We keep getting asked for a small unmanned survey boat that river and harbour crews can fit out themselves. I want us to sell the bare hull: yellow, watertight, ready for their thrusters, battery, autopilot and radios. Plan on 200 a year. It has to cost us no more than €1,100 each in parts and labour, with at most €60,000 for tooling.

It travels in an estate car, so keep it within 1,050 x 620 x 350 mm over everything that sticks out. Two people carry it to the water; each carrying point must take 600 N. Bare mass 10 kg. Payload is 10 kg, nearly all of it a battery pack of up to 225 x 115 x 150 mm, plus up to 1 kg of electronics. Loaded, the hull itself should draw no more than 110 mm. It runs at up to 2 m/s, gets driven onto shingle, and lives in salt water and sun. Shut, it should meet IP67. Swamped with its payload aboard, it must still float. Crews open it on the bank in wet gloves, without tools, and must not be able to drop small parts in the water.

Things it has to fit: two thrusters at the stern with ducts up to 80 mm across, 200 N of thrust each, a foot of up to 25 x 30 mm and a lead of up to 7 mm; the buyer drills for his own foot, and that must not let water in. Two antennas at the stern on 4.3-10 panel sockets (32 mm flange, four M3 on a 24.75 mm square), with SMA connections inside for the radios. An autopilot on a 30.5 mm square, M3. And a level spot near the bow, with clear sky, for a 70 mm positioning antenna.

The designer's answer:

**What the boat has to survive**

With 10 kg aboard and a shell of about 11.6 kg (my estimate, see the check), the boat weighs 21.6 kg, or 212 N. The 600 N on each carrying point therefore covers a one-sided snatch. If the boat stops on shingle from 2 m/s in 30 mm, it decelerates at 2²/(2 x 0.03) = 67 m/s², and a 10 kg pack pushes forward with 670 N.

**Decisions**

1. **One hull with two stern tunnels.** Twin floats would each need to be about 150 mm wide to carry half the load at 110 mm draught. That fits, but the pack would sit high on a bridge in a watertight box of its own. A single hull 950 mm long and 496 mm in beam keeps the pack low. The tunnels rise to 57 mm above the flat bottom at the stern, with the thruster seats 296 mm apart. The pack lies aft, centred 659 mm from the bow, to keep the bow up.

2. **Three formed ASA shells.** Hand-laid glass at 200 boats means 600 lay-ups a year, and the labour works against the €1,100. Injection moulds for shells nearly a metre long don't fit a €60,000 tooling budget. Vacuum forming needs only simple tools, and ASA bears sunlight. Mean walls are 4.5 mm (hull), 5 mm (deck) and 6 mm (hatch). That matches 2.5 to 3 mm of glass laminate in bending only, so strips, frames and foam back the skins.

3. **The hull is formed over a raised tool, deck and hatch into hollow ones.** On a raised tool the keel touches first and stays thick, which is where the boat grounds. The inside is then the true face, and everything bonded in meets it. Deck and hatch get their true face outside. The transom rakes 1.5°, which with the seam's 1.7° rise gives 3.2° of draft.

4. **A bonded seam, lapped from inside.** A bolted flange round 2.5 m of seam would need about 50 screws at 50 mm pitch, each a possible leak. Instead, four formed strips 3 mm thick lap the hull by 20 mm and the deck by 19 mm (less at the stern), in a 3 mm bed of methacrylate adhesive. Fifteen printed spacers hang on the hull's edge. They set the bed, the strips' height and the 1 mm gap between the trimmed edges.

5. **A loose hatch on five captive knobs.** A hinge pinches the gasket on its own side first. Five M8 knobs pull the hatch straight down. Each is about 40 mm across for gloves and is kept on the hatch by a clip. A stainless collar lands on a bronze insert in the deck, so the squeeze doesn't depend on the hand: 12 mm of soft EPDM foam closes to a nominal 7.2 mm, or 40%. The gasket loops inboard of every stud, leaving the studs outside the dry room. Two membrane vents under the hatch let the air breathe as it warms.

6. **Frames that carry the handles' pull.** ASA frames 3 mm thick stand 400 and 800 mm from the bow, either side of the handles, with horns up to the side decks. Of 600 N at 583 mm, the fore frame's share is 600 x 217/400 = 326 N. On a horn edge of 45 x 3 mm that is 2.4 MPa, in an adhesive good for 15. Each handle has four M5 screws through 2 mm stainless plates.

7. **An aluminium chassis between the frames.** The 2 mm tray is 160 mm wide, and its turned-up ends space and square the frames. Two chocks 230 mm apart hold the pack, each on two M4 screws that share the 670 N. Two straps hold it down. The electronics shelf stands 40 mm above the tray, clear of bilge water.

8. **Thruster seats that stay blind.** An ABS bearer 20 mm high lies over each seat. The buyer drills 18 mm deep from outside and never reaches the dry side. He pots his lead in an 8 mm bore.

9. **Flotation.** Poured foam (3.6 + 2 x 4.7 l) and two sawn floats (2 x 2.3 l) give 17.6 l. Skins and structure add about 8 l, so roughly 26 l carry 21.6 kg.

10. **Antennas.** The two sockets stand on the quarters, each with an O-ring under its flange. A 2.5 mm coaxial lead runs from each through a grommet in the aft frame to an SMA jack on the shelf. Each socket's rubber dust cap is tethered to its neck. The bow pad is level, with about 80 mm free ahead of the hatch. A riser of 2 mm aluminium, 70 mm tall, is bonded on it for the buyer's antenna; its top overhangs forward.

**How each piece is made**

- Hull, deck, hatch, seam strips: vacuum-formed ASA, trimmed. The deck's opening is routed and its holes drilled in a jig.
- Spacers: printed ASA; 3,000 small pieces a year in three kinds don't call for moulds.
- Frames and bow bulkhead: laser-cut ASA sheet, 3 mm short of the hull all round so that adhesive takes up the forming scatter.
- Tray, shelf and antenna riser: laser-cut and bent 5052, anodised.
- Backing plates under handles and sockets: laser-cut 316.
- Side floats: sawn PVC foam. Battery mat: laser-cut polyethylene foam.
- Collars: turned 316. Inserts: turned phosphor bronze, which doesn't gall on a stainless stud.
- Tray bearers, chocks, thruster bearers: sawn ABS bar with heat-set M4 inserts.
- Gasket: die-cut in one piece, so it has no joint.
- Bought: knobs, clips, handles, sockets, dust caps, antenna leads, vents, jacks, grommets, straps, standoffs, fasteners, O-rings, foam resin, adhesive.

**From open hull to shut boat**

1. Screw tray, bearers, chocks and both frames together on the bench.
2. Lay adhesive fillets along the foot of the transom and in both runner ends. Bed the bulkhead and the chassis.
3. Hang the spacers, gun the bead and stand the strips on the spacers.
4. Pour the foam, press in the floats and fit the shelf.
5. Fit inserts, vents, handles, sockets and riser to the loose deck.
6. Gun adhesive onto the seam and the frames' horns in full view, and lower the deck into it. Fair the seam.
7. Fit jacks and grommets, build the hatch, screw it down and leak-test.

For service, the pack lifts out through a 576 x 198 mm opening, and a knob comes off once its clip is pulled. Frames and seam are permanent, so a damaged shell is repaired in place.

**Check against the brief**

- Size: met; 950 of 1,050 long, about 548 of 620 over the handles, about 310 of 350 to the top of the knobs.
- Bare mass 10 kg: missed. I estimate 11.6 kg; windows in tray and shelf win back only a little. Thinner shells would weaken the bottom and the handles' hold: will you take 11.6 kg?
- Payload and pack: the pack fits, with 225 mm between chocks 230 apart, 115 mm through the 198 mm opening and 150 mm in about 215 mm above the mat. The 670 N on a chock is to be tested. So is the shelf, on which 1 kg of electronics pushes with 67 N in the same stop.
- Draught 110 mm: estimated at 95, to be tested. An 80 mm duct hangs at least 23 mm below the flat bottom, so thrusters are exposed on a beach. The tunnels and their seats must rise by more than 23 mm; that costs lift and foam aft, so draught, trim and floating when swamped have to be worked out again.
- Floating when swamped: to be tested. A payload that displaces no water would put the stern under, though the boat should not sink.
- IP67: to be tested. The weak place is the bow shoulders, where hatch and ledge bow; I expect 28% squeeze there when new and 21% after creep.
- 600 N a handle: to be tested; I expect the deck to lift about 3 mm.
- Shingle at 2 m/s: to be tested. The runner ends may form as thin as 2 mm, hence the fillets behind them. First formings are cut up and measured, and every hull is gauged.
- No tools, no loose parts: met; the knobs stay on the hatch. Loose dust caps could be dropped when antennas are fitted, so each hangs on a tether whose ring can't slip back over the socket's thread unless it is stretched. The grip in wet gloves is to be tested.
- Salt and sun: to be tested; ASA, 316, bronze and anodised aluminium are chosen for it.
- Thrusters: missed for the duct, which fits only once the tunnels rise; the 25 x 30 mm foot fits the seat, which is 40 mm wide, and the 7 mm lead its 8 mm bore. The buyer's holes stay blind, 18 mm deep in 4.5 + 20 = 24.5 mm of hull and bearer. The 200 N and the run at 2 m/s are to be tested, on the bearers and afloat: at most 95 - 80 = 15 mm of water then covers the ducts, and they may draw air.
- Sockets, SMA, autopilot: met; 32 mm flanges with four M3 screws on a 24.75 mm square, two SMA jacks on the shelf, and M3 holes there on a 30.5 mm square.
- Yellow: met; all three shells are yellow ASA.
- Bow antenna: met for one up to 40 mm tall, but only once the tunnels are raised. Straight on the pad it would lose clear sky, as the front knob stands about 70 mm higher and at most 20 mm behind it. The riser lifts its foot level with the knob's top, and stands far enough forward to leave a glove about 40 mm ahead of the knob. That leaves 350 - 310 = 40 mm of height for the antenna, or 17 mm while the ducts hang 23 mm below the bottom. How tall is the antenna you have in mind?
- Cost and tooling: not costed. Formed shells, sawn bar, flat sheet and bought handles and knobs serve them.

**What comes next**

The model below doesn't have the raised tunnels yet.

1. Redraw the stern for the ducts. This holds up release, as the hull's tool depends on it.
2. Get your answers on the mass and on the bow antenna's height. Both hold up release too, as they may change the shells and the riser.
3. Cost the boat and its tools before any tool is ordered, and run the open tests on the first hulls. Both hold up release.

design.py (build123d, millimetres) builds the pieces and their assembly, and ends with product, the parts list, where each made piece names the folder of its shop programs. Its other words: bodies: what moves as one, the first standing still; joins: how the copies of a body hold; joints: a tree, each at 0 in the pose drawn; after: joints that move first; loose: taken away before the rest moves; cables: drawn only; order: each copy with the way it comes from, and how far; show: about six seconds of the product at work; comes_out: pulls right out; flexes: a piece that bends as the hinge; in_place: wound, tied or threaded where it sits; carries: the load of its use; yearly: how many are made in a year; spec: the ratings, loads, sizes and flows of such a product; drives: what moves each axis; tools: tool points with their payload. Part 1 of 2:

FILE: design.py
"""Portable hull for an unmanned survey boat, as sold: a bare shell that the buyer fits out.

x to port, y aft from the bow tip, z up from the flat of the bottom.
"""

import math
from functools import cache
from itertools import accumulate

from build123d import *


# ---------------------------------------------------------------- shells
LENGTH = 950
# Mean walls of formed ASA. They match a 2.5 to 3 mm glass laminate in bending only, so strips, frames and foam back them
HULL_WALL, DECK_WALL, HATCH_WALL = 4.5, 5, 6
# The hull lies on its tool with its inside, so keel and runners stay thickest and all that is bonded in meets a true face; deck and hatch lie on theirs with their outsides
SEAM_Z, SEAM_RISE = 181, 1.7  # height at the bow; degrees up toward the stern
STERN_R, TRANSOM_R = 33, 10  # corners at the seam; edge round the bottom
TRANSOM_RAKE = 1.5  # degrees; with the seam's rise it gives the transom 3.2 of draft on its tool
GUNWALE, GUNWALE_DRAFT, BULGE = 9, 3, 13
FILLET, COVE = 6.5, 3.5  # least outside and inside radius of the shells' steps

# Table of offsets, bow to stern: half-breadth, y and, below the seam, z.
SEAM_LINE = ((0, 0), (32, 7), (72, 30), (119, 77), (166, 138), (205, 210), (233, 298), (244, 410), (247, 560), (248, 735), (244, 917))
RUNNER = ((0, 58, 107), (15, 61, 105), (37, 76, 98), (70, 109, 85), (106, 158, 71), (142, 222, 56), (174, 305, 42), (197, 410, 30), (210, 555, 21), (212, 732, 17), (204, 917, 15))
ROOF_OUT = ((0, 80, 84), (12, 83, 83), (29, 96, 83), (54, 125, 82), (84, 172, 80), (113, 234, 78), (140, 314, 76), (160, 415, 73), (172, 557, 68), (177, 733, 62), (177, 917, 57))
ROOF_IN = ((0, 103, 64), (9, 106, 64), (21, 118, 66), (39, 145, 71), (62, 188, 76), (84, 246, 80), (99, 323, 81), (108, 420, 78), (112, 559, 71), (114, 734, 63), (114, 917, 57))
CHINE = ((0, 135, 41), (6, 137, 40), (13, 147, 36), (21, 169, 28), (33, 206, 18), (48, 259, 9), (64, 332, 3), (78, 425, 0), (88, 561, 0), (94, 735, 0), (99, 917, 0))
FLAT = ((0, 330, 0), (6, 331, 0), (13, 336, 0), (22, 348, 0), (32, 368, 0), (42, 398, 0), (50, 440, 0), (56, 500, 0), (60, 600, 0), (62, 745, 0), (62, 917, 0))
BLENDS = (0.15, 0.12, 0.72, 0.55, 0.5, 0.72, 0.7, 1)  # where one round of a section hands over to the next, along each leg
NOTCH_X, NOTCH_Y, NOTCH_Z, NOTCH_W, NOTCH_DRAFT, NOTCH_R = 148, 895, 70, 40, 8, 5  # thruster seats
NOTCH_CLOSE = 2.5  # degrees by which a seat's sides draw in toward the transom
NOTCH_SPREAD = 0.95  # walls by which a seat's roof is wider inside the hull

# The deck's crown: y on the hatch's edge with its height there; y on the seam with the roundness of the shoulder.
DECK_HEIGHT = ((163, 235), (225, 241), (325, 245), (440, 245), (710, 239), (841, 237))
SHOULDER = ((0, 55), (70, 30), (135, 24), (290, 32), (400, 30), (485, 15), (700, 13), (950, 12))
PAD_Y, PAD_Z, PAD_D, PAD_FLANK = 132, 239, 110, 50  # the flank in degrees
QUARTER_X, QUARTER_Y, QUARTER_H = 165, 735, 5  # a ridge on each quarter, from the handle recess to the scoop
SWELL_Y, SWELL_H = 875, 3  # the deck rises again toward the transom
FLOOR_Z = 224  # handle recesses and stern scoops
RECESS_FORE, RECESS_AFT, RECESS_RAMP, RECESS_SKEW = 455, 686, 55, 0.25
SCOOP_X, SCOOP_Y, SCOOP_R = 162, 868, 30
GUTTER_W, GUTTER_DEPTH = 3, 5  # outside and under the hatch's edge

HATCH_Y, HATCH_Z, HATCH_FALL = 163, 254, 2.1  # its edge at the nose; degrees down toward the stern
HATCH_LINE = ((0, 0), (49, 12), (92, 57), (120, 117), (141, 209), (148, 326), (150, 459), (150, 551), (145, 612), (130, 648), (100, 669), (53, 677), (0, 678))
HATCH_H, SKIRT_DRAFT, HATCH_R = 22, 12, 9
CROWN_H, CROWN_FROM, CROWN_W = 5, 20, 80
PANEL_H, PANEL_Y, PANEL_D, STRIP_W = 10, 257, 200, 82
PANEL_RAMPS = ((36, 100), (665, 70))  # where the strip runs out fore and aft, and over what length

# Extra-soft closed-cell EPDM, ASTM D1056 2A0, 14 kPa at most at 25%. It is squeezed 40% at the knobs as drawn, 31 to 37% as the hatch forms; on the bow shoulders 28% when new and 21% once hatch and ledge have crept
GASKET_T, GASKET_GAP, GASKET_FROM, GASKET_W, GASKET_SLOT = 12, 7.2, 15, 12, 23
LEDGE_Z = HATCH_H - HATCH_WALL - GASKET_GAP
GASKET_Z = LEDGE_Z - 3.2  # drawn at its free thickness, with most of its squeeze in the ledge and the rest in the hatch
COAMING_PLAY, COAMING_R, COAMING_COVE, OPENING_INSET = 2, 7, 3, 51
KNOBS = ((0, 27), (121, 331), (-121, 331), (114, 623), (-114, 623))  # on the hatch
# A membrane vent stands on the ledge behind each middle knob, under the hatch and outside its gasket. Warming by 30 K in ten minutes leaves under 1 kPa in the hull
VENT_AFT, VENT_D, VENT_HOLE, VENT_FLATS, VENT_H, VENT_L, VENT_SEAL_T, VENT_SEAL_GAP = 26, 12, 12.2, 16, 4.8, 10, 1.2, 1
VENTS = [(x, y + VENT_AFT) for x, y in KNOBS[1:3]]

# ---------------------------------------------------------------- hatch clamps
KNOB_D, KNOB_H, KNOB_HUB, KNOB_HUB_H, KNOB_LOBES, KNOB_DISH = 41, 31, 20, 16, 5, 17
KNOB_TURNED = (28, 12, 28, 35, 12)
STUD_D, STUD_PITCH, STUD_L, STUD_ANCHOR = 8, 1.25, 25, 14  # M8
CLIP_D, CLIP_T, CLIP_DROP = 6, 0.7, 15.2  # DIN 6799-6, so far under the hub
CLIP_TURNED = (-90, 0, 180, 0, 180)  # each is pushed on from inboard
RELEASE, HATCH_LIFT = 8, 160  # turns; how far the hand then lifts the hatch
COLLAR_D, COLLAR_T, COLLAR_R, COLLAR_BORE, COLLAR_LAND = 29, 3, 2, 9, 3.5
SEAL_D, SEAL_T, SEAL_POCKET, SEAL_SEAT = 16, 1.6, 17, 1.2  # nylon washer
COLLAR_HOLE, SPIGOT_D, CLIP_ROOM, LEAD_IN = 22, 21.8, 13.5, 0.5
INSERT_HEAD, INSERT_HEAD_T, INSERT_LAND, INSERT_LAND_H, INSERT_L = 22, 2.4, 16.4, 1.1, 25
INSERT_HOLE, KNURL_D = 16, 16.05  # the blank of a straight knurl, which stands 16.45 over its teeth
KNURL_L = 3  # it ends 1 short of the ledge's underside at the nose, where that forms thinnest (4), so the nut always clamps the plastic: 3 N m gives 1.1 kN, 10 MPa under the washer
INSERT_D, INSERT_PITCH, RELIEF_D, RELIEF_W = 14, 1, 12.6, 2  # M14 x 1
INSERT_MOUTH, INSERT_THREAD, INSERT_DRILLED, TAP_DRILL = 3, 12, 17, 6.8
INSERT_WASHER_D, INSERT_WASHER_T, INSERT_NUT_FLATS, INSERT_NUT_T = 20, 1.5, 17, 2.5
RING_BORE, RING_CORD = 16, 1.5  # O-ring, stretched on the land and squeezed 27% by the collar

# ---------------------------------------------------------------- handles
HANDLE_X, HANDLE_Y, ANCHOR_PITCH, HANDLE_SCREW_PITCH = 201, 583, 151, 17
COVER_W, COVER_BACK, COVER_FRONT, COVER_H, COVER_R, COVER_SEAT, COVER_WELL = 43, 23, 21, 7.5, 13, 6, 13
STRAP_W, STRAP_T = 36, 1.6
STRAP_FOLD, STRAP_SQUEEZE = 18.5, 0.8  # each end is folded double so far past the anchor's middle and bar-tacked; the cover squeezes both plies by a quarter
COVER_FIELD, COVER_GROOVE = 15, 0.5  # a fine groove runs round both screws
COVER_TEETH, COVER_TOOTH = (-15, 0, 15, 19), 0.5  # ribs that bite into the weave
GRIP_R, GRIP_ARC, GRIP_D, GRIP_BORE, GRIP_REACH, GRIP_SLOTS, GRIP_SLOT_STEP = 130, 70, 26, 19, 62, 8, 5.8
GRIP_PANEL_ARC, GRIP_PANEL_DEPTH = 50, 0.8  # the slots lie in a sunk panel
GRIP_CUFF, HANDLE_PIVOT_Z, HANDLE_DROOP = 9, 6, 74  # degrees of the bow; height; degrees from upright
HANDLE_SWING = 120  # degrees from the deck's edge, over upright, to the hatch
# The strap's two edges and its thickness, from under a cover to the mouth of the grip.
STRAP_TWIST = (((-18, 103, 1.6), (18.5, 107, 1.1), 1.6), ((-17, 107, 8), (22, 115, 2.5), 1.6), ((-9, 104, 19), (27, 114, 5), 2), ((7, 96, 26), (30, 103, 7), 3.5), ((22, 86, 23), (32, 89, 8), 7))
M5_HOLE, M4_HOLE, M3_HOLE = 5.5, 4.5, 3.4
M5_SEALED, M3_SEALED = 5.3, 3.3  # close holes in the deck, which the sealant fills
PLATE_T, HANDLE_PLATE_W, HANDLE_PLATE_L = 2, 32, 60

# ---------------------------------------------------------------- antenna sockets
SOCKET_X, SOCKET_Y, FLANGE_W, FLANGE_T, FLANGE_PITCH = 195, 902, 32, 3, 24.75  # the 32 mm flange that 4.3-10 sockets share with the 7-16 series
FLANGE_CHAMFER = 2
BARREL_D, BARREL_H = 20, 24  # M20 x 1 of the 4.3-10 series
SOCKET_HOLE, SOCKET_TAIL = 16, 26
SOCKET_RING_BORE, SOCKET_GROOVE_W, SOCKET_GROOVE_DEPTH = 20, 2.1, 1.1  # the panel seal, an O-ring in the flange, squeezed 27% on the deck
CAP_D, CAP_RIM, CAP_H, CAP_T, CAP_DISH, CAP_DISH_DEPTH = 22.5, 25, 14, 1.5, 19, 0.6
TETHER_W, TETHER_T, TETHER_REACH, TETHER_BORE = 5, 1.5, 25, 18.4  # its ring lies on the barrel's neck, under the thread
RISER_W, RISER_H, RISER_TOP, RISER_FOOT, RISER_AFT = 70, 70, 74, 32, 130  # lifts the bow antenna to the front knob's top, and leaves a glove 40 ahead of the knob

# ---------------------------------------------------------------- seam
# Four formed strips lap hull and deck from inside. They are bonded into the open hull, on spacers; the deck is then lowered between the posts of the hull's cradle.
# 600 N on a handle bends the lap by 26 N mm a millimetre, which is 2.5 MPa in an adhesive that bears 15
STRIP_T, STRIP_DOWN, STRIP_UP, STRIP_UP_AFT, STRIP_R = 3, 20, 15, 9, 8  # lower aft, where the scoops come down
STRIP_LEAN = 30  # degrees that the upper leg leans in at least, so that the deck doesn't scrape the adhesive off it
STRIP_BED = 3  # the spacers hold it on the hull, however thick a strip forms; the deck forms 5.7 thick at most, which leaves 2, and 1 at the strips' heads under recesses and scoops
STRIP_FORE_JOINT, STRIP_AFT_JOINT, STRIP_PLAY = 140, 830, 3  # strips as thick as their sheet take up 6.3 of the four butts' 12
SEAM_GAP = 1  # adhesive between the trimmed edges, where it is faired and polished
SPACER_W, SPACER_HOOK, SPACER_PAD, SPACER_RELIEF, SPACER_TOE = 6, 2, 2.5, 0.7, 1.6
STEM_SPACERS, FORE_SPACERS, AFT_SPACERS = (0,), (30, 40), (88, 114, 143, 152, 182)  # their stations on each side; each kind has the lean of the hull there
SEAM_STRETCHES = (0, 24, 64, 104, 138, 154, 172, 200)  # the stations, from stem to stern, between which strips and beads are faired
BOND = 0.2  # adhesive and foam are drawn so far clear of the skins that they wet

# ---------------------------------------------------------------- inside
FRAME_T, BULKHEAD_Y, FORE_FRAME_Y, AFT_FRAME_Y = 3, 230, 400, 800
FRAME_GAP, FRAME_FILLET = 3, 5  # a bed of adhesive takes up the formed shells' scatter and laps both faces of each frame
# Solid fillets back the edges that ground first: from and to across the boat, the inside's height there, and how far each reaches forward and up
HEEL, RUNNER_END = (-115, 115, HULL_WALL, 25, 25), (180, 250, 37, 30, 35)
FRAME_DROP, FRAME_WELL_W, FRAME_WELL_Z, LIMBER_W, LIMBER_H = 22, 210, 60, 30, 14
HORN_FOOT, HORN_IN, HORN_OUT, HORN_CAP = 130, 170, 215, 2  # the frames reach up to the deck, before and behind the handles
FOAM_HOLE, FOAM_HOLE_X, FOAM_HOLE_Z, LEAD_HOLE, LEAD_X, LEAD_Z = 60, 170, 135, 16, 74, 50
FOAM_X, FOAM_NOSE_X, FOAM_NOSE_DROP, FOAM_FALL = 125, 85, 56, 3  # inner face; lower ahead of the fore frame; degrees by which the top sheds water inboard
FOAM_WELL_X, FOAM_WELL_Y, FOAM_WELL_Z = 170, 895, 90  # room for the buyer's motor lead
FOAM_DENSITY, FOAM_FROM, BOW_FOAM_LITRES, SIDE_FOAM_LITRES = 32, 25, 3.6, 4.7  # grams a litre
FLOAT_W, FLOAT_H, FLOAT_L, FLOAT_Z = 75, 80, 380, 90  # a bar of foam on each side, set into the pour as its core and inner wall
BEARER_Y, BEARER_L, BEARER_W, BEARER_H, BEARER_PITCH = (428, 505, 620, 755), 110, 20, 20, 84
BUSH_KNURL, BUSH_HOLE, BUSH_L, BUSH_HOLE_L = 6.3, 5.6, 8.1, 11  # M4 heat-set inserts
SHEET_T, BEND_R, CORNER_R, TRAY_W, TRAY_FORE, TRAY_AFT, TRAY_LIP = 2, 2, 5, 160, 440, 790, 18
WINDOW_W, WINDOW_RIB, TRAY_BAYS = 46, 12, ((443, 490), (550, 605), (635, 683), (692, 740))  # two windows in each bay between bearers and chocks lighten and drain the tray
SHELF_WINDOW = 48  # one each side of the autopilot, for the leads that run down to the pack
TONGUE_W, TONGUE_H, TONGUE_SCREW_X, TONGUE_SCREW_Z = 124, 36, 48, 28  # the tray's turned-up ends, which space and square the frames
BATTERY_Y = 659  # the pack lies aft, where it keeps the bow up
BATTERY_STRAP_Y, BATTERY_STRAP_W, BATTERY_STRAP_T, BATTERY_STRAP_X = (585, 715), 25, 1.5, 62
MAT_W, MAT_L, MAT_T, MAT_HOLE = 116, 230, 5, 12  # keeps the pack off the screw heads
STANDOFF_H, SHELF_W, SHELF_FORE, SHELF_AFT, SHELF_LIP, AUTOPILOT_PITCH = 40, 190, 412, 526, 26, 30.5
JACK_X, JACK_Z, JACK_HOLE, JACK_TAIL = 87, 14, 6.5, 12  # SMA bulkhead jacks
GROMMET_HOLE, GROMMET_BORE, GROMMET_D, GROMMET_LIP, GROMMET_BARB = 10, 4, 14, 2, 0.6  # the hole passes a lead's jack
LOCK_T, WASHER_T = 0.9, 0.8  # DIN 127 B M4, pressed flat; ISO 7089 M4
THRUSTER_BEARER_W, THRUSTER_BEARER_H, THRUSTER_BEARER_BEVEL, THRUSTER_FLOAT = 30, 20, 10, 3  # its screw has so much travel in the frame
LEAD_BORE, LEAD_BORE_Y = 8, 909

TRANSOM_TOP, RAKE = SEAM_Z + LENGTH * math.tan(math.radians(SEAM_RISE)), math.tan(math.radians(TRANSOM_RAKE))
THRUSTER_BEARER_Z = NOTCH_Z + HULL_WALL + THRUSTER_BEARER_H / 2
THRUSTER_BEARER_L = LENGTH - HULL_WALL - RAKE * (TRANSOM_TOP - THRUSTER_BEARER_Z - THRUSTER_BEARER_H / 2) - AFT_FRAME_Y - FRAME_T
INSERT_TOP = INSERT_HEAD_T + INSERT_LAND_H
SPIGOT_L = HATCH_H - LEDGE_Z - INSERT_TOP
TRAY_Z = HULL_WALL + BEARER_H
TRAY_ENDS = (FORE_FRAME_Y + FRAME_T, AFT_FRAME_Y)
SHELF_Z = TRAY_Z + SHEET_T + LOCK_T + STANDOFF_H
CHOCK_Y = [BATTERY_Y + way * (MAT_L + BEARER_W) / 2 for way in (-1, 1)]  # a 10 kg pack that stops from 2 m/s in 30 mm presses on one with 670 N
KNOB_Z = HATCH_H + COLLAR_T - SEAL_SEAT + SEAL_T
SEAM = Plane((0, 0, SEAM_Z)).rotated((SEAM_RISE, 0, 0))
DECK_RIM = SEAM.offset(SEAM_GAP)
LID = Plane((0, HATCH_Y, HATCH_Z)).rotated((-HATCH_FALL, 0, 0))
UP = Vector(0, 0, 1)
STANDING, HANGING = (Align.CENTER, Align.CENTER, Align.MIN), (Align.CENTER, Align.CENTER, Align.MAX)

HANDLES = [Pos(side * HANDLE_X, HANDLE_Y, FLOOR_Z) * Rot(Z=90 - side * 90) for side in (1, -1)]
ANCHORS = [handle * Rot(Z=turn) * Pos(0, ANCHOR_PITCH / 2) for handle in HANDLES for turn in (0, 180)]
HANDLE_SCREWS = [anchor * Pos(0, side * HANDLE_SCREW_PITCH / 2) for anchor in ANCHORS for side in (1, -1)]
GRIP = Pos(0, 0, HANDLE_PIVOT_Z) * Rot(Y=HANDLE_DROOP - 90) * Pos(GRIP_REACH - GRIP_R, 0)
SOCKETS = [Pos(side * SOCKET_X, SOCKET_Y, FLOOR_Z) for side in (1, -1)]
SOCKET_SCREWS = [socket * hole for socket in SOCKETS for hole in GridLocations(FLANGE_PITCH, FLANGE_PITCH, 2, 2)]
CLAMPS = [LID.location * Pos(x, y) for x, y in KNOBS]
LEDGE_CLAMPS, LEDGE_VENTS = ([LID.location * Pos(x, y, LEDGE_Z) for x, y in places] for places in (KNOBS, VENTS))
CHOCKS = [Pos(0, y, TRAY_Z + SHEET_T) * Rot(X=180) for y in CHOCK_Y]
CHOCK_BUSHES = [chock * Pos(side * BEARER_PITCH / 2, 0) for chock in CHOCKS for side in (1, -1)]
CHOCK_SCREWS = [at * Pos(0, 0, SHEET_T) for at in CHOCK_BUSHES]
TONGUE_SCREWS = [Pos(side * TONGUE_SCREW_X, y, TRAY_Z + TONGUE_SCREW_Z) * Rot(X=turn) * Pos(0, 0, SHEET_T) for y, turn in zip(TRAY_ENDS, (-90, 90)) for side in (1, -1)]
TONGUE_NUTS = [at * Rot(X=180) * Pos(0, 0, SHEET_T + FRAME_T) for at in TONGUE_SCREWS]
FLOATS = [Pos(side * (FOAM_X + FLOAT_W / 2), sum(TRAY_ENDS) / 2, FLOAT_Z) for side in (1, -1)]
THRUSTER_BEARERS = [Pos(side * NOTCH_X, AFT_FRAME_Y + FRAME_T, THRUSTER_BEARER_Z) for side in (1, -1)]
THRUSTER_SCREWS = [at * Rot(X=90) * Pos(0, 0, FRAME_T) for at in THRUSTER_BEARERS]
BUSHES = [Pos(side * BEARER_PITCH / 2, y, TRAY_Z) for y in BEARER_Y for side in (1, -1)]
POSTS, TRAY_SCREWS = ([at * Pos(0, 0, SHEET_T) for at in half] for half in (BUSHES[:4], BUSHES[4:]))
SHELF_SCREWS = [at * Pos(0, 0, SHELF_Z - TRAY_Z) for at in POSTS]
JACKS = [Pos(side * JACK_X, SHELF_AFT, SHELF_Z + JACK_Z) * Rot(X=90) for side in (1, -1)]
GROMMETS = [Pos(0, AFT_FRAME_Y + FRAME_T - SHELF_AFT) * jack for jack in JACKS]


# ---------------------------------------------------------------- fairing
def height_of(plane, y):
    return plane.origin.Z + (y - plane.origin.Y) * plane.y_dir.Z / plane.y_dir.Y


def eased(t):
    t = min(max(t, 0), 1)
    return t * t * (3 - 2 * t)


def tabled(table, y):
    """The table's value at y, with its knuckles faired out."""
    def straight(y):
        y = min(max(y, table[0][0]), table[-1][0])
        return next(p + (q - p) * (y - a) / (b - a) for (a, p), (b, q) in zip(table, table[1:]) if y <= b)

    return sum(straight(y + d) * (50 - abs(d)) for d in range(-45, 50, 5)) / 500


def lower(a, b, blend):
    """The lower of two skins, with the edge between them rounded."""
    return min(a, b) - max(blend - abs(a - b), 0) ** 2 / (4 * blend)


def ogee(distance, rise, first, second):
    """The share of a step that is done at this distance from its edge: a round of radius first, then one of radius second."""
    run = math.sqrt(2 * (abs(rise) + 1) * (first + second))
    t, turn = min(max(distance / run, 0), 1), first / (first + second)
    return t * t / turn if t < turn else 1 - (1 - t) ** 2 / (1 - turn)


def arc_at(start, corner, end, t):
    weight = math.cos(math.radians((corner - start).get_angle(end - corner)) / 2)
    a, b, c = (1 - t) ** 2, 2 * weight * t * (1 - t), t * t
    return (start * a + corner * b + end * c) / (a + b + c)


def curve(points, ways=None):
    return Edge.make_spline(points, ways, parameters=[0, *accumulate((b - a).length for a, b in zip(points, points[1:]))], scale=False)


def faired(line, steps):
    """Points on a fair curve through one line of the table of offsets, steps of them to a station."""
    points = [Vector(-p[0], *p[1:]) for p in line[:0:-1]] + [Vector(*p) for p in line]
    batten = Edge.make_spline(points, parameters=list(range(len(points)))).geom_adaptor()
    return [Vector(batten.Value(len(line) - 1 + k / steps)) for k in range((len(line) - 1) * steps + 1)]


def mirrored(sections):
    return [[Vector(-p.X, p.Y, p.Z) for p in row] for row in sections]


def inside_of(sections, wall):
    """The sections one wall further in."""
    def tangent(a, p, b):
        u, v = p - a, b - p
        return u * v.dot(v) + v * u.dot(u) if u.length and v.length else u + v

    rows = [*mirrored(sections[1:2]), *sections, *(mirrored(sections[-2:-1]) if abs(sections[-1][0].X) < 0.01 else sections[-1:])]
    moved = []
    for before, row, after in zip(rows, rows[1:], rows[2:]):
        along = [tangent(a, p, b) for a, p, b in zip(row[:1] + row, row, row[1:] + row[-1:])]
        moved.append([p + t.cross(tangent(a, p, b)).normalized() * wall for a, p, b, t in zip(before, row, after, along)])
    return moved


def trimmed(row, rim, spread=1):
    """The section from where it meets the plane rim, with its first points spread anew."""
    depths = [(p - rim.origin).dot(rim.z_dir) for p in row]
    k = next(k for k in range(1, len(row)) if depths[k] * depths[-1] > 0)
    start = k - depths[k] / (depths[k] - depths[k - 1])
    places = [start + (spread - start) * j / spread for j in range(spread)]
    return [row[int(u)] + (row[int(u) + 1] - row[int(u)]) * (u - int(u)) if u > 0 else row[0] + (row[1] - row[0]) * u for u in places] + row[spread:]


def lofted(sections, whole):
    """The skin through these sections of a whole, and its edges: at the rim, at the far side and at the last section."""
    spans = [sum((row[k + 1] - row[k]).length for row in whole[::8]) for k in range(len(whole[0]) - 1)]
    skin = Shell.make_loft([Wire([Edge.make_spline(row, parameters=[0, *accumulate(spans)])]) for row in sections]).face()
    middle, last = sections[len(sections) // 2], sections[-1]
    return skin, *(min(skin.edges(), key=lambda e: e.distance_to(p)) for p in (middle[0], middle[-1], last[len(last) // 2]))


def lid_shaped(sections, top):
    """A solid whose sections run all round it, from a flat rim up to the flat top."""
    port = [[*row[:-1], top.from_local_coords(tuple(top.to_local_coords(row[-1]))[:2])] for row in sections]
    joint = len(port) * 2 // 5
    fore = lofted(mirrored(port[joint:0:-1]) + port[: joint + 1], port)
    aft = lofted(port[joint:] + mirrored(port[-2 : joint - 1 : -1]), port)
    return Solid(Shell([fore[0], aft[0], *(Face(Wire([fore[k], aft[k]])) for k in (1, 2))])).fix()


def hollowed(outer, inner, rim):
    """What lies between two solids that both end on the plane rim."""
    mouths = [min(body.faces().filter_by(rim), key=lambda face: abs(rim.to_local_coords(face.center()).Z)) for body in (outer, inner)]
    skins = [face for face in outer.faces() + inner.faces() if face not in mouths]
    return Solid(Shell([*skins, Face(mouths[0].outer_wire(), [mouths[1].outer_wire()])])).fix()


@cache
def seam_outline():
    """The port half of the seam, seen from above."""
    side = faired(SEAM_LINE, 5)
    x = side[-1].X - STERN_R
    corner = Edge.make_tangent_arc(side[-1], (0, 1), (x, LENGTH))
    return Wire([curve(side, [(1, 0), (0, 1)]), corner, Edge.make_line((x, LENGTH), (0, LENGTH))])


@cache
def hatch_outline():
    """The port half of the hatch's edge."""
    return curve([Vector(p) for p in HATCH_LINE], [(1, 0), (-1, 0)])


def rounded_wall(foot, height, draft, radius):
    """Inset and height up a drafted wall that turns into a flat top."""
    lean = math.radians(draft)
    z = height - radius * (1 - math.sin(lean))
    centre = foot + z * math.tan(lean) + radius * math.cos(lean)
    turns = [lean + (math.pi / 2 - lean) * k / 6 for k in range(7)]
    return [(centre - radius * math.cos(t), height - radius * (1 - math.sin(t))) for t in turns]


# ---------------------------------------------------------------- lower hull
@cache
def hull_sections():
    """From the gunwale over the runner and through the tunnel to the flat, at each station."""
    sections = []
    seam_line = faired(SEAM_LINE, 12)
    for k, (seam, runner, roof_out, roof_in, chine, flat) in enumerate(zip(seam_line, *(faired(line, 12) for line in (RUNNER, ROOF_OUT, ROOF_IN, CHINE, FLAT)))):
        out = (seam_line[min(k + 1, len(seam_line) - 1)] - seam_line[k - 1]).cross(UP).normalized() if k else Vector(0, -1, 0)
        seam, rising = seam + UP * height_of(SEAM, seam.Y), UP + out * math.tan(math.radians(GUNWALE_DRAFT))
        gunwale = seam - rising * GUNWALE
        bilge = (gunwale + runner) / 2 + out * BULGE * eased(seam.Y / 500)
        forefoot = Vector((chine.X + flat.X) / 2, (chine.Y + flat.Y) / 2, 0)
        corners = [seam, gunwale, bilge, runner, roof_out, roof_in, chine, forefoot, flat]
        joints = [a + (b - a) * share for a, b, share in zip(corners, corners[1:], BLENDS)]
        rounds = [arc_at(a, corner, b, t / 7) for a, corner, b in zip(joints, corners[1:], joints[1:]) for t in range(7)]
        sections.append([seam, *rounds, flat])
    # The last sections turn in to the transom, widely at the seam and tightly round the bottom.
    last, start = sections[-1], SEAM_LINE[-2][1]
    radii = [TRANSOM_R + (STERN_R - TRANSOM_R) * eased((p.Z - 50) / 150) * (p.X > RUNNER[-1][0]) for p in last]
    sections = [[p + Vector(0, (STERN_R - r) * max(p.Y - start, 0) / (LENGTH - STERN_R - start), 0) for p, r in zip(row, radii)] for row in sections]
    last = sections[-1]
    sections.insert(-1, [p + (q - p) * 0.4 for p, q in zip(last, sections[-2])])
    sections.insert(-1, [p + (q - p) * 0.4 for p, q in zip(last, sections[-2])])
    inward = [(a - b).cross(Vector(0, 1, 0)).normalized() for a, b in zip(last[:1] + last, last[1:] + last[-1:])]
    inward[-1] = UP
    for turn in (math.radians(10 * k) for k in range(1, 10)):
        sections.append([p + (Vector(n.X, 0, n.Z) * TRANSOM_R - Vector(r - TRANSOM_R, 0, 0)) * (1 - math.cos(turn)) + Vector(0, r * math.sin(turn), 0) for p, n, r in zip(last, inward, radii)])
    return [[p - Vector(0, RAKE * (height_of(SEAM, p.Y) - p.Z) * eased((p.Y - start) / (LENGTH - STERN_R - start)), 0) for p in row] for row in sections]


def hull_shaped(sections):
    """A solid through these sections, closed by the flat of the bottom, the transom and a flat top."""
    skin, rim, flat, stern = lofted(sections, sections)
    top, foot = (Edge.make_line(p, (-p.X, p.Y, p.Z)) for p in map(Vector, stern.vertices().sort_by(Axis.Z, reverse=True)))
    fore, aft = ShapeList([flat.trim(0, 0.5), flat.trim(0.5, 1)]).sort_by(Axis.Y)
    across = Edge.make_line(flat @ 0.5, mirrored([[flat @ 0.5]])[0][0])
    bottom = [Face(Wire([fore, across, fore.mirror(Plane.YZ)])), Face.make_surface_from_curves(aft, aft.mirror(Plane.YZ))]
    ends = [Face(Wire([rim, top, rim.mirror(Plane.YZ)])), Face(Wire([stern, top, stern.mirror(Plane.YZ), foot]))]
    return Solid(Shell([skin, skin.mirror(Plane.YZ), *bottom, *ends])).fix()


@cache
def hull_rows(wall):
    """The hull's sections one wall further in, up to the seam."""
    *rows, transom = inside_of(hull_sections(), -wall)
    rows = [[*row[:-1], Vector(row[-1].X, row[-1].Y, wall)] if row[-1].Y < SEAM_LINE[-1][1] else row for row in rows]
    return [trimmed(row, SEAM) for row in (*rows, [Vector(p.X, LENGTH - wall - RAKE * (TRANSOM_TOP - p.Z), p.Z) for p in transom])]


@cache
def hull_skin(wall):
    return hull_shaped(hull_rows(wall))


def notches(wall):
    """The two thruster seats, grown by a wall."""
    spread = NOTCH_SPREAD * wall
    with BuildPart() as seats:
        with BuildSketch(Plane.XY.offset(NOTCH_Z + wall)):
            with BuildLine():
                nose = CenterArc((NOTCH_X, NOTCH_Y + NOTCH_W / 2), NOTCH_W / 2 + spread, 180 - NOTCH_CLOSE, 180 + 2 * NOTCH_CLOSE)
                Polyline(nose @ 1, nose @ 1 + nose % 1 * (LENGTH - NOTCH_Y), nose @ 0 - nose % 0 * (LENGTH - NOTCH_Y), nose @ 0)
            make_face()
            mirror(about=Plane.YZ)
        extrude(amount=-40, taper=-NOTCH_DRAFT)
        fillet(seats.edges().group_by(Axis.Z)[-1], NOTCH_R + spread)
    return seats.part


def notched_skin(wall):
    """With the thruster seats, blended into the tunnels and the transom."""
    skin, seats = hull_skin(wall), notches(wall)
    with BuildPart() as body:
        add(skin)
        add(seats, mode=Mode.SUBTRACT)
        fillet(new_edges(skin, seats, combined=body.part), FILLET - wall)
    return body.part


def make_hull():
    with BuildPart() as hull:
        add(hollowed(notched_skin(0), notched_skin(HULL_WALL), SEAM))
    return hull.part


# ---------------------------------------------------------------- deck
def deck_height(x, y, crown, outside):
    """The crown's height with the deck's features worked in; outside: how far from the hatch's edge."""
    # Bow pad
    pad = lower(PAD_Z, PAD_Z - (math.hypot(x, y - PAD_Y) - PAD_D / 2) * math.tan(math.radians(PAD_FLANK)), 5)
    z = -lower(-crown, -pad, 2)
    # Gutter round the hatch
    gutter = lower(z, height_of(LID, y) - GUTTER_DEPTH, 3)
    z = gutter + (z - gutter) * ogee(outside - GUTTER_W, z - gutter, COVE, FILLET + 2)
    # Handle recess: a step forward, a ramp aft
    floor, skew = lower(z, FLOOR_Z, 6), outside * RECESS_SKEW
    z = floor + (z - floor) * max(ogee(RECESS_FORE - skew - y, 20, COVE, FILLET + 2), eased((y - RECESS_AFT - skew) / RECESS_RAMP))
    # Stern scoop
    floor = lower(z, FLOOR_Z, 6)
    beyond = math.hypot(max(SCOOP_X + SCOOP_R - x, 0), max(SCOOP_Y + SCOOP_R - y, 0)) - SCOOP_R
    return floor + (z - floor) * ogee(beyond, 12, 2 * COVE, 2 * FILLET)


@cache
def deck_sections(count=300, steps=52):
    """From the seam over the shoulder and the gutter, and up the coaming to the hatch's ledge."""
    sections, hatch, lean = [], LID * hatch_outline(), math.tan(math.radians(SKIRT_DRAFT))
    foot = (HATCH_WALL + COAMING_PLAY) * math.hypot(1, lean)
    ledge = [*rounded_wall(foot, LEDGE_Z, SKIRT_DRAFT, COAMING_R), *((inset, LEDGE_Z) for inset in (17, 18, 19))]
    seams, lips = [seam_outline() @ (k / count) for k in range(count + 1)], [tuple(hatch @ (k / 600))[:2] for k in range(601)]
    facing = [(4 * k, min(range(601), key=lambda i: math.dist(lips[i], (p.X, p.Y))) / 600) for k, p in list(enumerate(seams))[::6]]
    facing = [(-a, -b) for a, b in facing[2:0:-1]] + facing + [(8 * count - a, 2 - b) for a, b in facing[-2:-4:-1]]
    for k, seam in enumerate(seams):
        seam_z = height_of(SEAM, seam.Y)
        along = min(max(0.8 * tabled(facing, 4 * k) + 0.2 * k / count, 0), 1)
        lip, inward = hatch @ along, LID.z_dir.cross(hatch % along)
        width = math.hypot(lip.X - seam.X, lip.Y - seam.Y)
        way = Vector(lip.X - seam.X, lip.Y - seam.Y, 0) / width
        rise, shoulder = tabled(DECK_HEIGHT, lip.Y) - seam_z, tabled(SHOULDER, seam.Y)
        row = []
        for t in (j / steps for j in range(steps + 1)):
            d = (width - COAMING_COVE) * (0.6 * eased(t) + 0.2 * t * (1 + t))
            x, y = seam.X + way.X * d, seam.Y + way.Y * d
            swell = QUARTER_H * eased((x - QUARTER_X) / 40) * eased((y - QUARTER_Y) / 50) * eased((SOCKET_Y - y) / 40) + SWELL_H * eased((y - SWELL_Y) / 45)
            row.append(Vector(x, y, deck_height(x, y, seam_z + (rise + swell) * d / (d + shoulder) * (width + shoulder) / width, (width - d) * way.dot(inward))))
        at = lambda inset, z: lip + inward * inset + LID.z_dir * z
        low, high = row[-1].Z - lip.Z, ledge[0][1]
        side = [at(foot + z * lean, z) for z in (low + (high - low) * share for share in (0, 0.55, 0.64, 0.73, 0.82, 0.91))]
        cove = [arc_at(row[-1], side[0], side[1], t / 5) for t in (1, 2, 3, 4)]
        sections.append([*row, *cove, *side[1:], *(at(*p) for p in ledge)])
    return sections


@cache
def deck_rows(wall):
    return [trimmed(row, DECK_RIM, 20) for row in inside_of(deck_sections(), wall)]


def hatch_plan(inset):
    """The hatch's edge, drawn in by so much."""
    edge = hatch_outline()
    half = [edge @ (k / 40) + UP.cross(edge % (k / 40)) * inset for k in range(41)]
    side = curve(half, [(1, 0), (-1, 0)])
    return Face(Wire([side, side.mirror(Plane.YZ)]))


def make_deck():
    with BuildPart() as deck:
        add(hollowed(*(lid_shaped(deck_rows(wall), LID.offset(LEDGE_Z - wall)) for wall in (0, DECK_WALL)), DECK_RIM))
        with BuildPart(mode=Mode.SUBTRACT):
            with BuildSketch(LID.offset(LEDGE_Z + 1)):
                add(hatch_plan(OPENING_INSET))
                with Locations(*KNOBS):
                    Circle(INSERT_HOLE / 2)
                with Locations(*VENTS):
                    Circle(VENT_HOLE / 2)
            extrude(amount=DECK_WALL + 2, dir=-LID.z_dir)
            for places, d in ((HANDLE_SCREWS, M5_SEALED), (SOCKET_SCREWS, M3_SEALED), (SOCKETS, SOCKET_HOLE)):
                with Locations(places):
                    Cylinder(d / 2, 2 * DECK_WALL + 2)
    return deck.part


# ---------------------------------------------------------------- hatch
def hatch_height(x, y, inset):
    """Over the flat border: the crown, which keeps clear of the collars, and on it the raised panel."""
    (fore, fore_run), (aft, aft_run) = PANEL_RAMPS
    ramp = eased((y - fore) / fore_run) * eased((aft - y) / aft_run)
    crown = CROWN_H * ramp * eased((inset - CROWN_FROM) / CROWN_W) * eased((min(math.hypot(x - a, y - b) for a, b in KNOBS[1:]) - COLLAR_D / 2) / 60)
    step = PANEL_H * ramp - crown
    beyond = lower(math.hypot(x, y - PANEL_Y) - PANEL_D / 2, x - STRIP_W / 2, 6)
    return HATCH_H + crown + step * (1 - ogee(beyond, step, HATCH_WALL + 2, COVE))


@cache
def hatch_sections(count=250, steps=48):
    """Up the skirt, over the border and the crown to the middle of the panel."""
    sections, lean = [], math.tan(math.radians(SKIRT_DRAFT))
    skirt = [*((z * lean, z) for z in (0, 4, 8, 11, 13)), *rounded_wall(0, HATCH_H, SKIRT_DRAFT, HATCH_R)]
    for k in range(count + 1):
        edge, inward = hatch_outline() @ (k / count), UP.cross(hatch_outline() % (k / count))
        row = [edge + inward * inset + UP * z for inset, z in skirt]
        start, end = edge + inward * skirt[-1][0], Vector(0.1 * edge.X, 0.62 * edge.Y + 163)
        bend, inset = start + inward * 15, skirt[-1][0]
        for t in (j / steps for j in range(1, steps + 1)):
            p = start * (1 - t) ** 2 + bend * 2 * t * (1 - t) + end * t * t
            row.append(Vector(p.X, p.Y, hatch_height(p.X, p.Y, inset + (p - start).length)))
        sections.append(row)
    return sections


def hatch_rows(wall):
    return [trimmed(row, Plane.XY) for row in inside_of(hatch_sections(), wall)]


def make_hatch():
    with BuildPart() as hatch:
        add(hollowed(*(lid_shaped(hatch_rows(wall), Plane.XY.offset(HATCH_H + PANEL_H - wall)) for wall in (0, HATCH_WALL)), Plane.XY))
        with Locations([(x, y, HATCH_H) for x, y in KNOBS]):
            Cylinder(COLLAR_HOLE / 2, 3 * HATCH_WALL, mode=Mode.SUBTRACT)
    return hatch.part


def gasket_bays(margin):
    """The bays in which the inserts and the vents stand, open toward the hatch's edge."""
    with BuildSketch() as bays:
        for x, y in KNOBS:
            edge = hatch_outline().closest_points(Vector(abs(x), y))[0]
            out, width = Vector(math.copysign(edge.X, x) - x, edge.Y - y), GASKET_SLOT + 2 * margin
            along = VENT_AFT * ((x, y + VENT_AFT) in VENTS)
            with Locations(Pos(Vector(x, y + along / 2) + out / 2) * Rot(Z=math.degrees(math.atan2(out.Y, out.X)))):
                RectangleRounded(out.length + width, along + width + 0.1, width / 2)
    return bays.sketch


def make_hatch_gasket():
    """A ring that loops inboard of each collar and vent, so that they stand outside the dry room."""
    with BuildPart() as gasket:
        with BuildSketch():
            add(hatch_plan(GASKET_FROM + GASKET_W))
            add(gasket_bays(GASKET_W), mode=Mode.SUBTRACT)
        core = extrude(amount=GASKET_T, mode=Mode.PRIVATE)
        extrude(hatch_plan(GASKET_FROM), GASKET_T, dir=UP)
        add(core, mode=Mode.SUBTRACT)
        extrude(gasket_bays(0), GASKET_T, dir=UP, mode=Mode.SUBTRACT)
    return gasket.part


def make_vent():
    """Its membrane lies under a cap with six ports."""
    with BuildPart() as vent:
        with BuildSketch():
            RegularPolygon(VENT_FLATS / 2, 6, major_radius=False)
        extrude(amount=2)
        Cylinder(VENT_FLATS / 2 - 0.5, VENT_H, align=STANDING)
        fillet(vent.edges().sort_by(Axis.Z)[-1], 0.8)
        Cylinder(VENT_D / 2, VENT_L, align=HANGING)
        chamfer(vent.edges().sort_by(Axis.Z)[0], LEAD_IN)
        with Locations((0, 0, 1)):
            Cylinder(VENT_D / 4, 2 * VENT_L, align=HANGING, mode=Mode.SUBTRACT)
        with Locations((0, 0, 3)), PolarLocations(VENT_FLATS / 2, 6):
            Box(5, 3, 1.2, mode=Mode.SUBTRACT)
    return vent.part


# ---------------------------------------------------------------- hatch clamps
def make_collar():
    """Its spigot lands on the insert, and so limits the squeeze of the gasket and of the O-ring that keeps the thread dry."""
    with BuildPart() as collar:
        Cylinder(COLLAR_D / 2, COLLAR_T, align=STANDING)
        fillet(collar.edges().sort_by(Axis.Z)[-1], COLLAR_R)
        Cylinder(SPIGOT_D / 2, SPIGOT_L, align=HANGING)
        chamfer(collar.edges().sort_by(Axis.Z)[0], LEAD_IN)
        with Locations((0, 0, COLLAR_T)):
            CounterBoreHole(COLLAR_BORE / 2, SEAL_POCKET / 2, SEAL_SEAT)
        with Locations((0, 0, COLLAR_T - COLLAR_LAND)):
            Cylinder(CLIP_ROOM / 2, HATCH_H, align=HANGING, mode=Mode.SUBTRACT)
    return collar.part


def make_insert():
    """A blind nut, pressed in from above: its knurl keeps it from turning, and its head and a nut under the ledge hold it both ways."""
    with BuildPart() as insert:
        with Locations((0, 0, INSERT_TOP)):
            Cylinder(INSERT_D / 2, INSERT_L, align=HANGING)
        chamfer(insert.edges().sort_by(Axis.Z)[0], INSERT_PITCH * 0.7)
        Cylinder(KNURL_D / 2, KNURL_L, align=HANGING)
        chamfer(insert.edges().filter_by(GeomType.CIRCLE).sort_by(SortBy.RADIUS)[-2:].sort_by(Axis.Z)[0], LEAD_IN)
        Cylinder(INSERT_HEAD / 2, INSERT_HEAD_T, align=STANDING)
        Cylinder(INSERT_LAND / 2, INSERT_TOP, align=STANDING)
        with BuildSketch(Plane.XY.offset(-KNURL_L)):
            Circle(INSERT_HEAD / 2)
            Circle(RELIEF_D / 2, mode=Mode.SUBTRACT)
        extrude(amount=-RELIEF_W, mode=Mode.SUBTRACT)
        with Locations((0, 0, INSERT_TOP)):
            CounterBoreHole(STUD_D / 2, CLIP_ROOM / 2, INSERT_MOUTH, INSERT_MOUTH + INSERT_THREAD)
            Hole(TAP_DRILL / 2, INSERT_MOUTH + INSERT_DRILLED)
    return insert.part


def make_star_knob():
    with BuildPart() as knob:
        with BuildSketch(Plane.XY.offset(KNOB_HUB_H)) as star:
            Circle(KNOB_D / 2 + 0.5)
            with PolarLocations(KNOB_D * 0.67, KNOB_LOBES, 180 / KNOB_LOBES):
                Circle(KNOB_D * 0.31, mode=Mode.SUBTRACT)
            fillet(star.vertices(), 3.5)
        extrude(amount=KNOB_H - KNOB_HUB_H)
        with Locations((0, 0, KNOB_H + 0.3 - 2 * KNOB_D)):
            Sphere(2 * KNOB_D, mode=Mode.INTERSECT)
        fillet(knob.faces().filter_by(GeomType.SPHERE)[0].outer_wire().edges(), 1.2)
        Cylinder(KNOB_HUB / 2, KNOB_HUB_H, align=STANDING)
        with Locations((0, 0, KNOB_H - 2)):
            Cylinder(KNOB_DISH / 2, 3, align=STANDING, mode=Mode.SUBTRACT)
        Cylinder(STUD_D / 2 + 1.5, STUD_ANCHOR, align=STANDING, mode=Mode.SUBTRACT)
    return knob.part


def make_knob_stud():
    with BuildPart() as stud:
        Cylinder(STUD_D / 2 + 1.5, STUD_ANCHOR, align=STANDING)
        Cylinder(STUD_D / 2, STUD_L, align=HANGING)
        chamfer(stud.edges().sort_by(Axis.Z)[0], 0.6)
        with BuildSketch(Plane.XY.offset(-CLIP_DROP)):
            Circle(STUD_D)
            Circle(CLIP_D / 2, mode=Mode.SUBTRACT)
        extrude(amount=CLIP_T + 0.05, mode=Mode.SUBTRACT)
    return stud.part


# ---------------------------------------------------------------- handles
def strap_end(margin):
    """The doubled end of the webbing under a cover, its corners cut off hot."""
    with BuildSketch() as plan:
        with Locations((0, COVER_BACK)):
            Rectangle(STRAP_W + 2 * margin, COVER_BACK + STRAP_FOLD + margin, align=(Align.CENTER, Align.MAX))
        fillet(plan.vertices().group_by(Axis.Y)[0], COVER_R - 2 + margin)
    return plan.sketch

def make_handle_cover():
    with BuildPart() as cover:
        with BuildSketch() as plan:
            with Locations((0, COVER_BACK)):
                Rectangle(COVER_W, COVER_BACK + COVER_FRONT, align=(Align.CENTER, Align.MAX))
            fillet(plan.vertices().group_by(Axis.Y)[0], COVER_R)
            fillet(plan.vertices().group_by(Axis.Y)[-1], 2.5)
        extrude(amount=COVER_H)
        fillet(cover.edges().group_by(Axis.Z)[-1], 1.2)
        with BuildSketch(Plane.XY.offset(COVER_H)):
            with Locations((0, 4)), GridLocations(25, 4, 2, 8):
                Rectangle(9, 2)
            with Locations((0, -16.5), (0, 0), (0, 16), (0, 19.5)):
                Rectangle(10, 1.8)
        extrude(amount=-2.5, mode=Mode.SUBTRACT)
        with BuildSketch(Plane.XY.offset(COVER_H)):
            SlotCenterToCenter(HANDLE_SCREW_PITCH, COVER_FIELD, rotation=90)
            SlotCenterToCenter(HANDLE_SCREW_PITCH, COVER_FIELD - 2 * COVER_GROOVE, rotation=90, mode=Mode.SUBTRACT)
        extrude(amount=-COVER_GROOVE, mode=Mode.SUBTRACT)
        pocket = 2 * STRAP_T - STRAP_SQUEEZE
        extrude(strap_end(0.5), pocket, dir=UP, mode=Mode.SUBTRACT)
        with Locations([(0, y, pocket) for y in COVER_TEETH]):
            Box(STRAP_W - 8, 1, COVER_TOOTH, align=HANGING)
        with Locations((0, 0, COVER_H)), GridLocations(1, HANDLE_SCREW_PITCH, 1, 2):
            CounterBoreHole(M5_HOLE / 2, COVER_WELL / 2, COVER_H - COVER_SEAT)
    return cover.part


def make_handle_grip():
    """A bowed sleeve, slotted along its back, with a cuff at each end."""
    with BuildPart() as grip:
        for arc, turns, shift in ((GRIP_ARC, (-GRIP_ARC / 2,), 0), (GRIP_CUFF, (-GRIP_ARC / 2, GRIP_ARC / 2 - GRIP_CUFF), 2)):
            for turn in turns:
                with BuildSketch(Plane.XZ.rotated((0, 0, turn))), Locations((GRIP_R + shift, 0)):
                    RectangleRounded(GRIP_D, GRIP_D - shift, GRIP_D * 0.42)
                revolve(axis=Axis.Z, revolution_arc=arc)
        with BuildSketch(Plane.XZ), Locations((GRIP_R, 0)):
            Circle(GRIP_BORE / 2)
        revolve(axis=Axis.Z, mode=Mode.SUBTRACT)
        with BuildSketch(Plane.XZ.rotated((0, 0, -GRIP_PANEL_ARC / 2))), Locations((GRIP_R, 0)):
            Rectangle(GRIP_D, 2 * GRIP_D, align=(Align.MIN, Align.CENTER))
            sunk = GRIP_D - 2 * GRIP_PANEL_DEPTH
            RectangleRounded(sunk, sunk, sunk * 0.42, mode=Mode.SUBTRACT)
        revolve(axis=Axis.Z, revolution_arc=GRIP_PANEL_ARC, mode=Mode.SUBTRACT)
        for k in range(GRIP_SLOTS):
            with BuildSketch(Plane.XY.offset(-GRIP_D).rotated((0, 0, (k - (GRIP_SLOTS - 1) / 2) * GRIP_SLOT_STEP))), Locations((GRIP_R + 13, 0)):
                SlotOverall(22, 6.5)
            extrude(amount=2 * GRIP_D, mode=Mode.SUBTRACT)
    return grip.part


def make_handle_strap():
    """Doubled under the covers, where it is drawn at its free thickness, twisted where the handle droops, and rolled up inside the grip."""
    end = ANCHOR_PITCH / 2 + COVER_BACK
    rows = [(Vector(-STRAP_W / 2, end, STRAP_T / 2), Vector(STRAP_W / 2, end, STRAP_T / 2), STRAP_T), *((Vector(a), Vector(b), t) for a, b, t in STRAP_TWIST)]
    rows += [(*((GRIP * Rot(Z=GRIP_ARC / 2 * share) * Pos(GRIP_R, 0, z)).position for z in (7.5, -7.5)), 11.6) for share in (1, 0.7, 0.35, 0)]
    stations = list(range(len(rows)))
    edges = [Edge.make_spline([row[k] for row in rows], [(0, 5, 0), (0, -27, 0)], parameters=stations, scale=False).geom_adaptor() for k in (0, 1)]
    sections = []
    for u in (k / 4 for k in range(4 * stations[-1] + 1)):
        a, b = (Vector(edge.Value(u)) for edge in edges)
        way = sum((Vector(edge.DN(u, 1)) for edge in edges), Vector())
        k = min(int(u), stations[-2])
        thick = (b - a).cross(way).normalized() * (rows[k][2] + (rows[k + 1][2] - rows[k][2]) * (u - k)) / 2
        sections.append(Wire.make_polygon([a - thick, b - thick, b + thick, a + thick]))
    with BuildPart() as strap:
        add(Solid.make_loft(sections))
        extrude(Pos(0, ANCHOR_PITCH / 2) * strap_end(0), 2 * STRAP_T, dir=UP)
        with Locations((0, ANCHOR_PITCH / 2)), GridLocations(1, HANDLE_SCREW_PITCH, 1, 2):
            Cylinder(M5_HOLE / 2, COVER_H, mode=Mode.SUBTRACT)
        mirror(about=Plane.XZ)
    return strap.part


def make_handle_plate():
    with BuildPart() as plate:
        with BuildSketch():
            RectangleRounded(HANDLE_PLATE_W, HANDLE_PLATE_L, 8)
            with GridLocations(1, HANDLE_SCREW_PITCH, 1, 2):
                Circle(M5_HOLE / 2, mode=Mode.SUBTRACT)
        extrude(amount=PLATE_T)
    return plate.part


# ---------------------------------------------------------------- antenna sockets
def make_socket_plate():
    with BuildPart() as plate:
        with BuildSketch():
            RectangleRounded(FLANGE_W + 4, FLANGE_W + 4, CORNER_R)
            Circle(SOCKET_HOLE / 2, mode=Mode.SUBTRACT)
            with GridLocations(FLANGE_PITCH, FLANGE_PITCH, 2, 2):
                Circle(M3_HOLE / 2, mode=Mode.SUBTRACT)
        extrude(amount=PLATE_T)
    return plate.part


def make_antenna_socket():
    with BuildPart() as socket:
        Box(FLANGE_W, FLANGE_W, FLANGE_T, align=STANDING)
        chamfer(socket.edges().filter_by(Axis.Z), FLANGE_CHAMFER)
        with GridLocations(FLANGE_PITCH, FLANGE_PITCH, 2, 2):
            Hole(M3_HOLE / 2)
        with BuildSketch():
            Circle(SOCKET_RING_BORE / 2 + SOCKET_GROOVE_W)
            Circle(SOCKET_RING_BORE / 2, mode=Mode.SUBTRACT)
        extrude(amount=SOCKET_GROOVE_DEPTH, mode=Mode.SUBTRACT)
        with BuildSketch(Plane.XZ):
            top, r = FLANGE_T + BARREL_H, BARREL_D / 2
            Polygon((0, -SOCKET_TAIL), (2.5, -SOCKET_TAIL), (2.5, -14), (7, -14), (7, 0), (r - 1, 0), (r - 1, top - 13), (r, top - 12), (r, top - 0.6), (r - 0.6, top), (6.5, top), (6.5, top - 9), (2, top - 9), (2, top - 3), (0, top - 3), align=None)
        revolve(axis=Axis.Z)
    return socket.part


def make_dust_cap():
    with BuildPart() as cap:
        Cylinder(CAP_D / 2, CAP_H - CAP_T, align=HANGING)
        with Locations((0, 0, CAP_T)):
            Cylinder(CAP_RIM / 2, 3, align=HANGING)
        fillet(cap.edges().sort_by(Axis.Z)[-1], 0.8)
        Cylinder(BARREL_D / 2, CAP_H, align=HANGING, mode=Mode.SUBTRACT)
        with Locations((0, 0, CAP_T)):
            Hole(CAP_DISH / 2, CAP_DISH_DEPTH)
        # Tether, with slack enough to draw the cap off
        with BuildSketch(Plane.YZ):
            r, low = BARREL_D / 2, -BARREL_H
            Polygon((r, low), (TETHER_REACH, low), (TETHER_REACH, 0), (r + 1, 0), (r + 1, -TETHER_T), (TETHER_REACH - TETHER_T, -TETHER_T), (TETHER_REACH - TETHER_T, low + TETHER_T), (r, low + TETHER_T), align=None)
        extrude(amount=TETHER_W / 2, both=True)
        with BuildSketch(Plane.XY.offset(-BARREL_H)):
            Circle(BARREL_D / 2 + 1)
            Circle(TETHER_BORE / 2, mode=Mode.SUBTRACT)
        extrude(amount=TETHER_T)
    return cap.part


def make_antenna_riser():
    """A channel bonded on the bow pad, open toward the bow. The buyer fixes his antenna to its top."""
    with BuildPart() as riser:
        with BuildSketch(Plane.YZ) as profile:
            Polygon((0, 0), (0, RISER_H), (-RISER_TOP, RISER_H), (-RISER_TOP, RISER_H - SHEET_T), (-SHEET_T, RISER_H - SHEET_T), (-SHEET_T, SHEET_T), (-RISER_FOOT, SHEET_T), (-RISER_FOOT, 0), align=None)
            fillet(profile.vertices().group_by(Axis.X)[-2], BEND_R)
            fillet(profile.vertices().group_by(Axis.X)[-1], BEND_R + SHEET_T)
        extrude(amount=RISER_W / 2, both=True)
        ends = riser.edges().filter_by(Axis.Z).group_by(Axis.Y)
        fillet(ends[0] + ends[1], CORNER_R)
    return riser.part


def make_shelf_jack():
    """SMA bulkhead jack, 1/4-36 UNS."""
    with BuildPart() as jack:
        Cylinder(3.17, 11, align=STANDING)
        Cylinder(2.5, JACK_TAIL, align=HANGING)
        with BuildSketch():
            RegularPolygon(4, 6, major_radius=False)
        extrude(amount=-2.5)
        with Locations((0, 0, 11)):
            Hole(2.3, 2)
    return jack.part


def panel_nut(d, flats, height):
    with BuildPart() as nut:
        with BuildSketch():
            RegularPolygon(flats / 2, 6, major_radius=False)
            Circle(d / 2, mode=Mode.SUBTRACT)
        extrude(amount=height)
    return nut.part


# ---------------------------------------------------------------- seam, in the seam's own plane
def strip_up(y):
    return STRIP_UP + (STRIP_UP_AFT - STRIP_UP) * eased((y - STRIP_AFT_JOINT) / 40)


@cache
def seam_stations(count=SEAM_STRETCHES[-1]):
    """Places along the port half of the seam and the way along it there, each as x + iy."""
    flat = lambda p: complex(p.X, p.Y / SEAM.y_dir.Y)
    return [(flat(seam_outline() @ (k / count)), (way := flat(seam_outline() % (k / count))) / abs(way)) for k in range(count + 1)]


def seam_line(rows, height):
    """A skin's inset from the seam's outline at each station, with the height(y) at which it is taken."""
    def crossing(line, measure):
        a, b = next((a, b) for a, b in zip(line, line[1:]) if measure(b) > 0 and measure(a) < 1e-3)
        return a + (b - a) * (measure(a) / (measure(a) - measure(b)))

    points = [crossing([p - SEAM.origin for p in row[:30]], lambda p: abs(p.dot(SEAM.z_dir)) - abs(height(p.dot(SEAM.y_dir)))) for row in rows]
    line = [complex(p.X, p.dot(SEAM.y_dir)) for p in points]
    line = [complex(-10, line[0].imag), *line, complex(-10, line[-1].imag)]
    return [(crossing([(p - at) / way for p in line], lambda p: p.real).imag, height(at.imag)) for at, way in seam_stations()]


@cache
def hull_lap(wall):
    """The hull's inside, from the strips' foot up to its trimmed edge."""
    return [seam_line(hull_rows(wall), lambda y: -STRIP_DOWN * k / 5) for k in range(5, -1, -1)]


@cache
def deck_lap(wall):
    """The deck's inside, from its trimmed edge up to the strips' head."""
    return [seam_line(deck_rows(wall), lambda y: SEAM_GAP + (strip_up(y) - SEAM_GAP) * k / 4) for k in range(5)]


def strip_lines(depth, span=None):
    """A face of the strips, so far inside the skins: its foot, five lines round its knuckle, and its head; span: other heights for foot and head."""
    sections, hull, deck = [], hull_lap(HULL_WALL), deck_lap(DECK_WALL)
    for foot, low, high, head in zip(hull[0], hull[-1], deck[0], deck[-1]):
        leans = [math.atan((b[0] - a[0]) / (b[1] - a[1])) for a, b in ((foot, low), (high, head))]
        leans[1] = max(leans[1], math.radians(STRIP_LEAN))
        leg = lambda k, z, depth: (low, high)[k][0] + (z - (low, high)[k][1]) * math.tan(leans[k]) + depth / math.cos(leans[k])
        z = (leg(0, 0, STRIP_BED + STRIP_R) - leg(1, 0, STRIP_BED + STRIP_R)) / (math.tan(leans[1]) - math.tan(leans[0]))
        centre, radius = leg(0, z, STRIP_BED + STRIP_R), STRIP_BED + STRIP_R - depth
        knuckle = [(centre - radius * math.cos(t), z + radius * math.sin(t)) for t in (leans[0] + (leans[1] - leans[0]) * k / 4 for k in range(5))]
        under, over = span or (foot[1], head[1])
        sections.append([(leg(0, under, depth), under), *knuckle, (leg(1, over, depth), over)])
    return list(zip(*sections))


def seam_section(station, runs):
    """The edges of a section at one station: a curved one through each run of lines, and a straight one from each run to the next."""
    at, way = seam_stations()[station]
    runs = [[Vector((p := at + way * 1j * inset).real, p.imag, z) for inset, z in (line[station] for line in run)] for run in runs]
    edges = []
    for run, after in zip(runs, runs[1:]):
        edges += [Edge.make_spline(run, parameters=list(range(len(run))))] if len(run) > 1 else []
        edges.append(Edge.make_line(run[-1], after[0]))
    return Wire(edges)


def seam_ring(*runs):
    """A ring right round the seam, lofted through sections of these runs of lines."""
    sections = [seam_section(k, [*runs, runs[0][:1]]) for k in range(len(seam_stations()))]
    half = [face for start, end in zip(SEAM_STRETCHES, SEAM_STRETCHES[1:]) for face in Shell.make_loft(sections[start : end + 1]).faces()]
    return Solid(Shell(half + [face.mirror(Plane.YZ) for face in half])).fix()


def strip_runs(lines):
    return [lines[:1], lines[1:-1], lines[-1:]]


@cache
def strip_ring():
    return seam_ring(*strip_runs(strip_lines(STRIP_BED)), *strip_runs(strip_lines(STRIP_BED + STRIP_T)[::-1]))


def strip(x, fore, aft, top):
    """What lies of the strips' ring between these limits."""
    with BuildPart() as piece:
        add(strip_ring())
        with Locations((x, (fore + aft) / 2, top)):
            Box(LENGTH, aft - fore - STRIP_PLAY, 100, align=HANGING, mode=Mode.INTERSECT)
    return piece.part


def make_bow_strip():
    return strip(0, -10, STRIP_FORE_JOINT, 2 * STRIP_UP)


def make_port_strip():
    return strip(LENGTH / 2, STRIP_FORE_JOINT, STRIP_AFT_JOINT, 2 * STRIP_UP)


def make_starboard_strip():
    with BuildPart() as piece:
        add(mirror(make_port_strip(), Plane.YZ, mode=Mode.PRIVATE))
    return piece.part


def make_stern_strip():
    return strip(0, STRIP_AFT_JOINT, LENGTH + 10, STRIP_UP_AFT - 0.5)


def lap_lean(*stations):
    """Degrees by which the strips' lower legs lean in, on average at these stations."""
    foot, *_, edge = hull_lap(HULL_WALL)
    return sum(math.degrees(math.atan2(foot[k][0] - edge[k][0], STRIP_DOWN)) for k in stations) / len(stations)
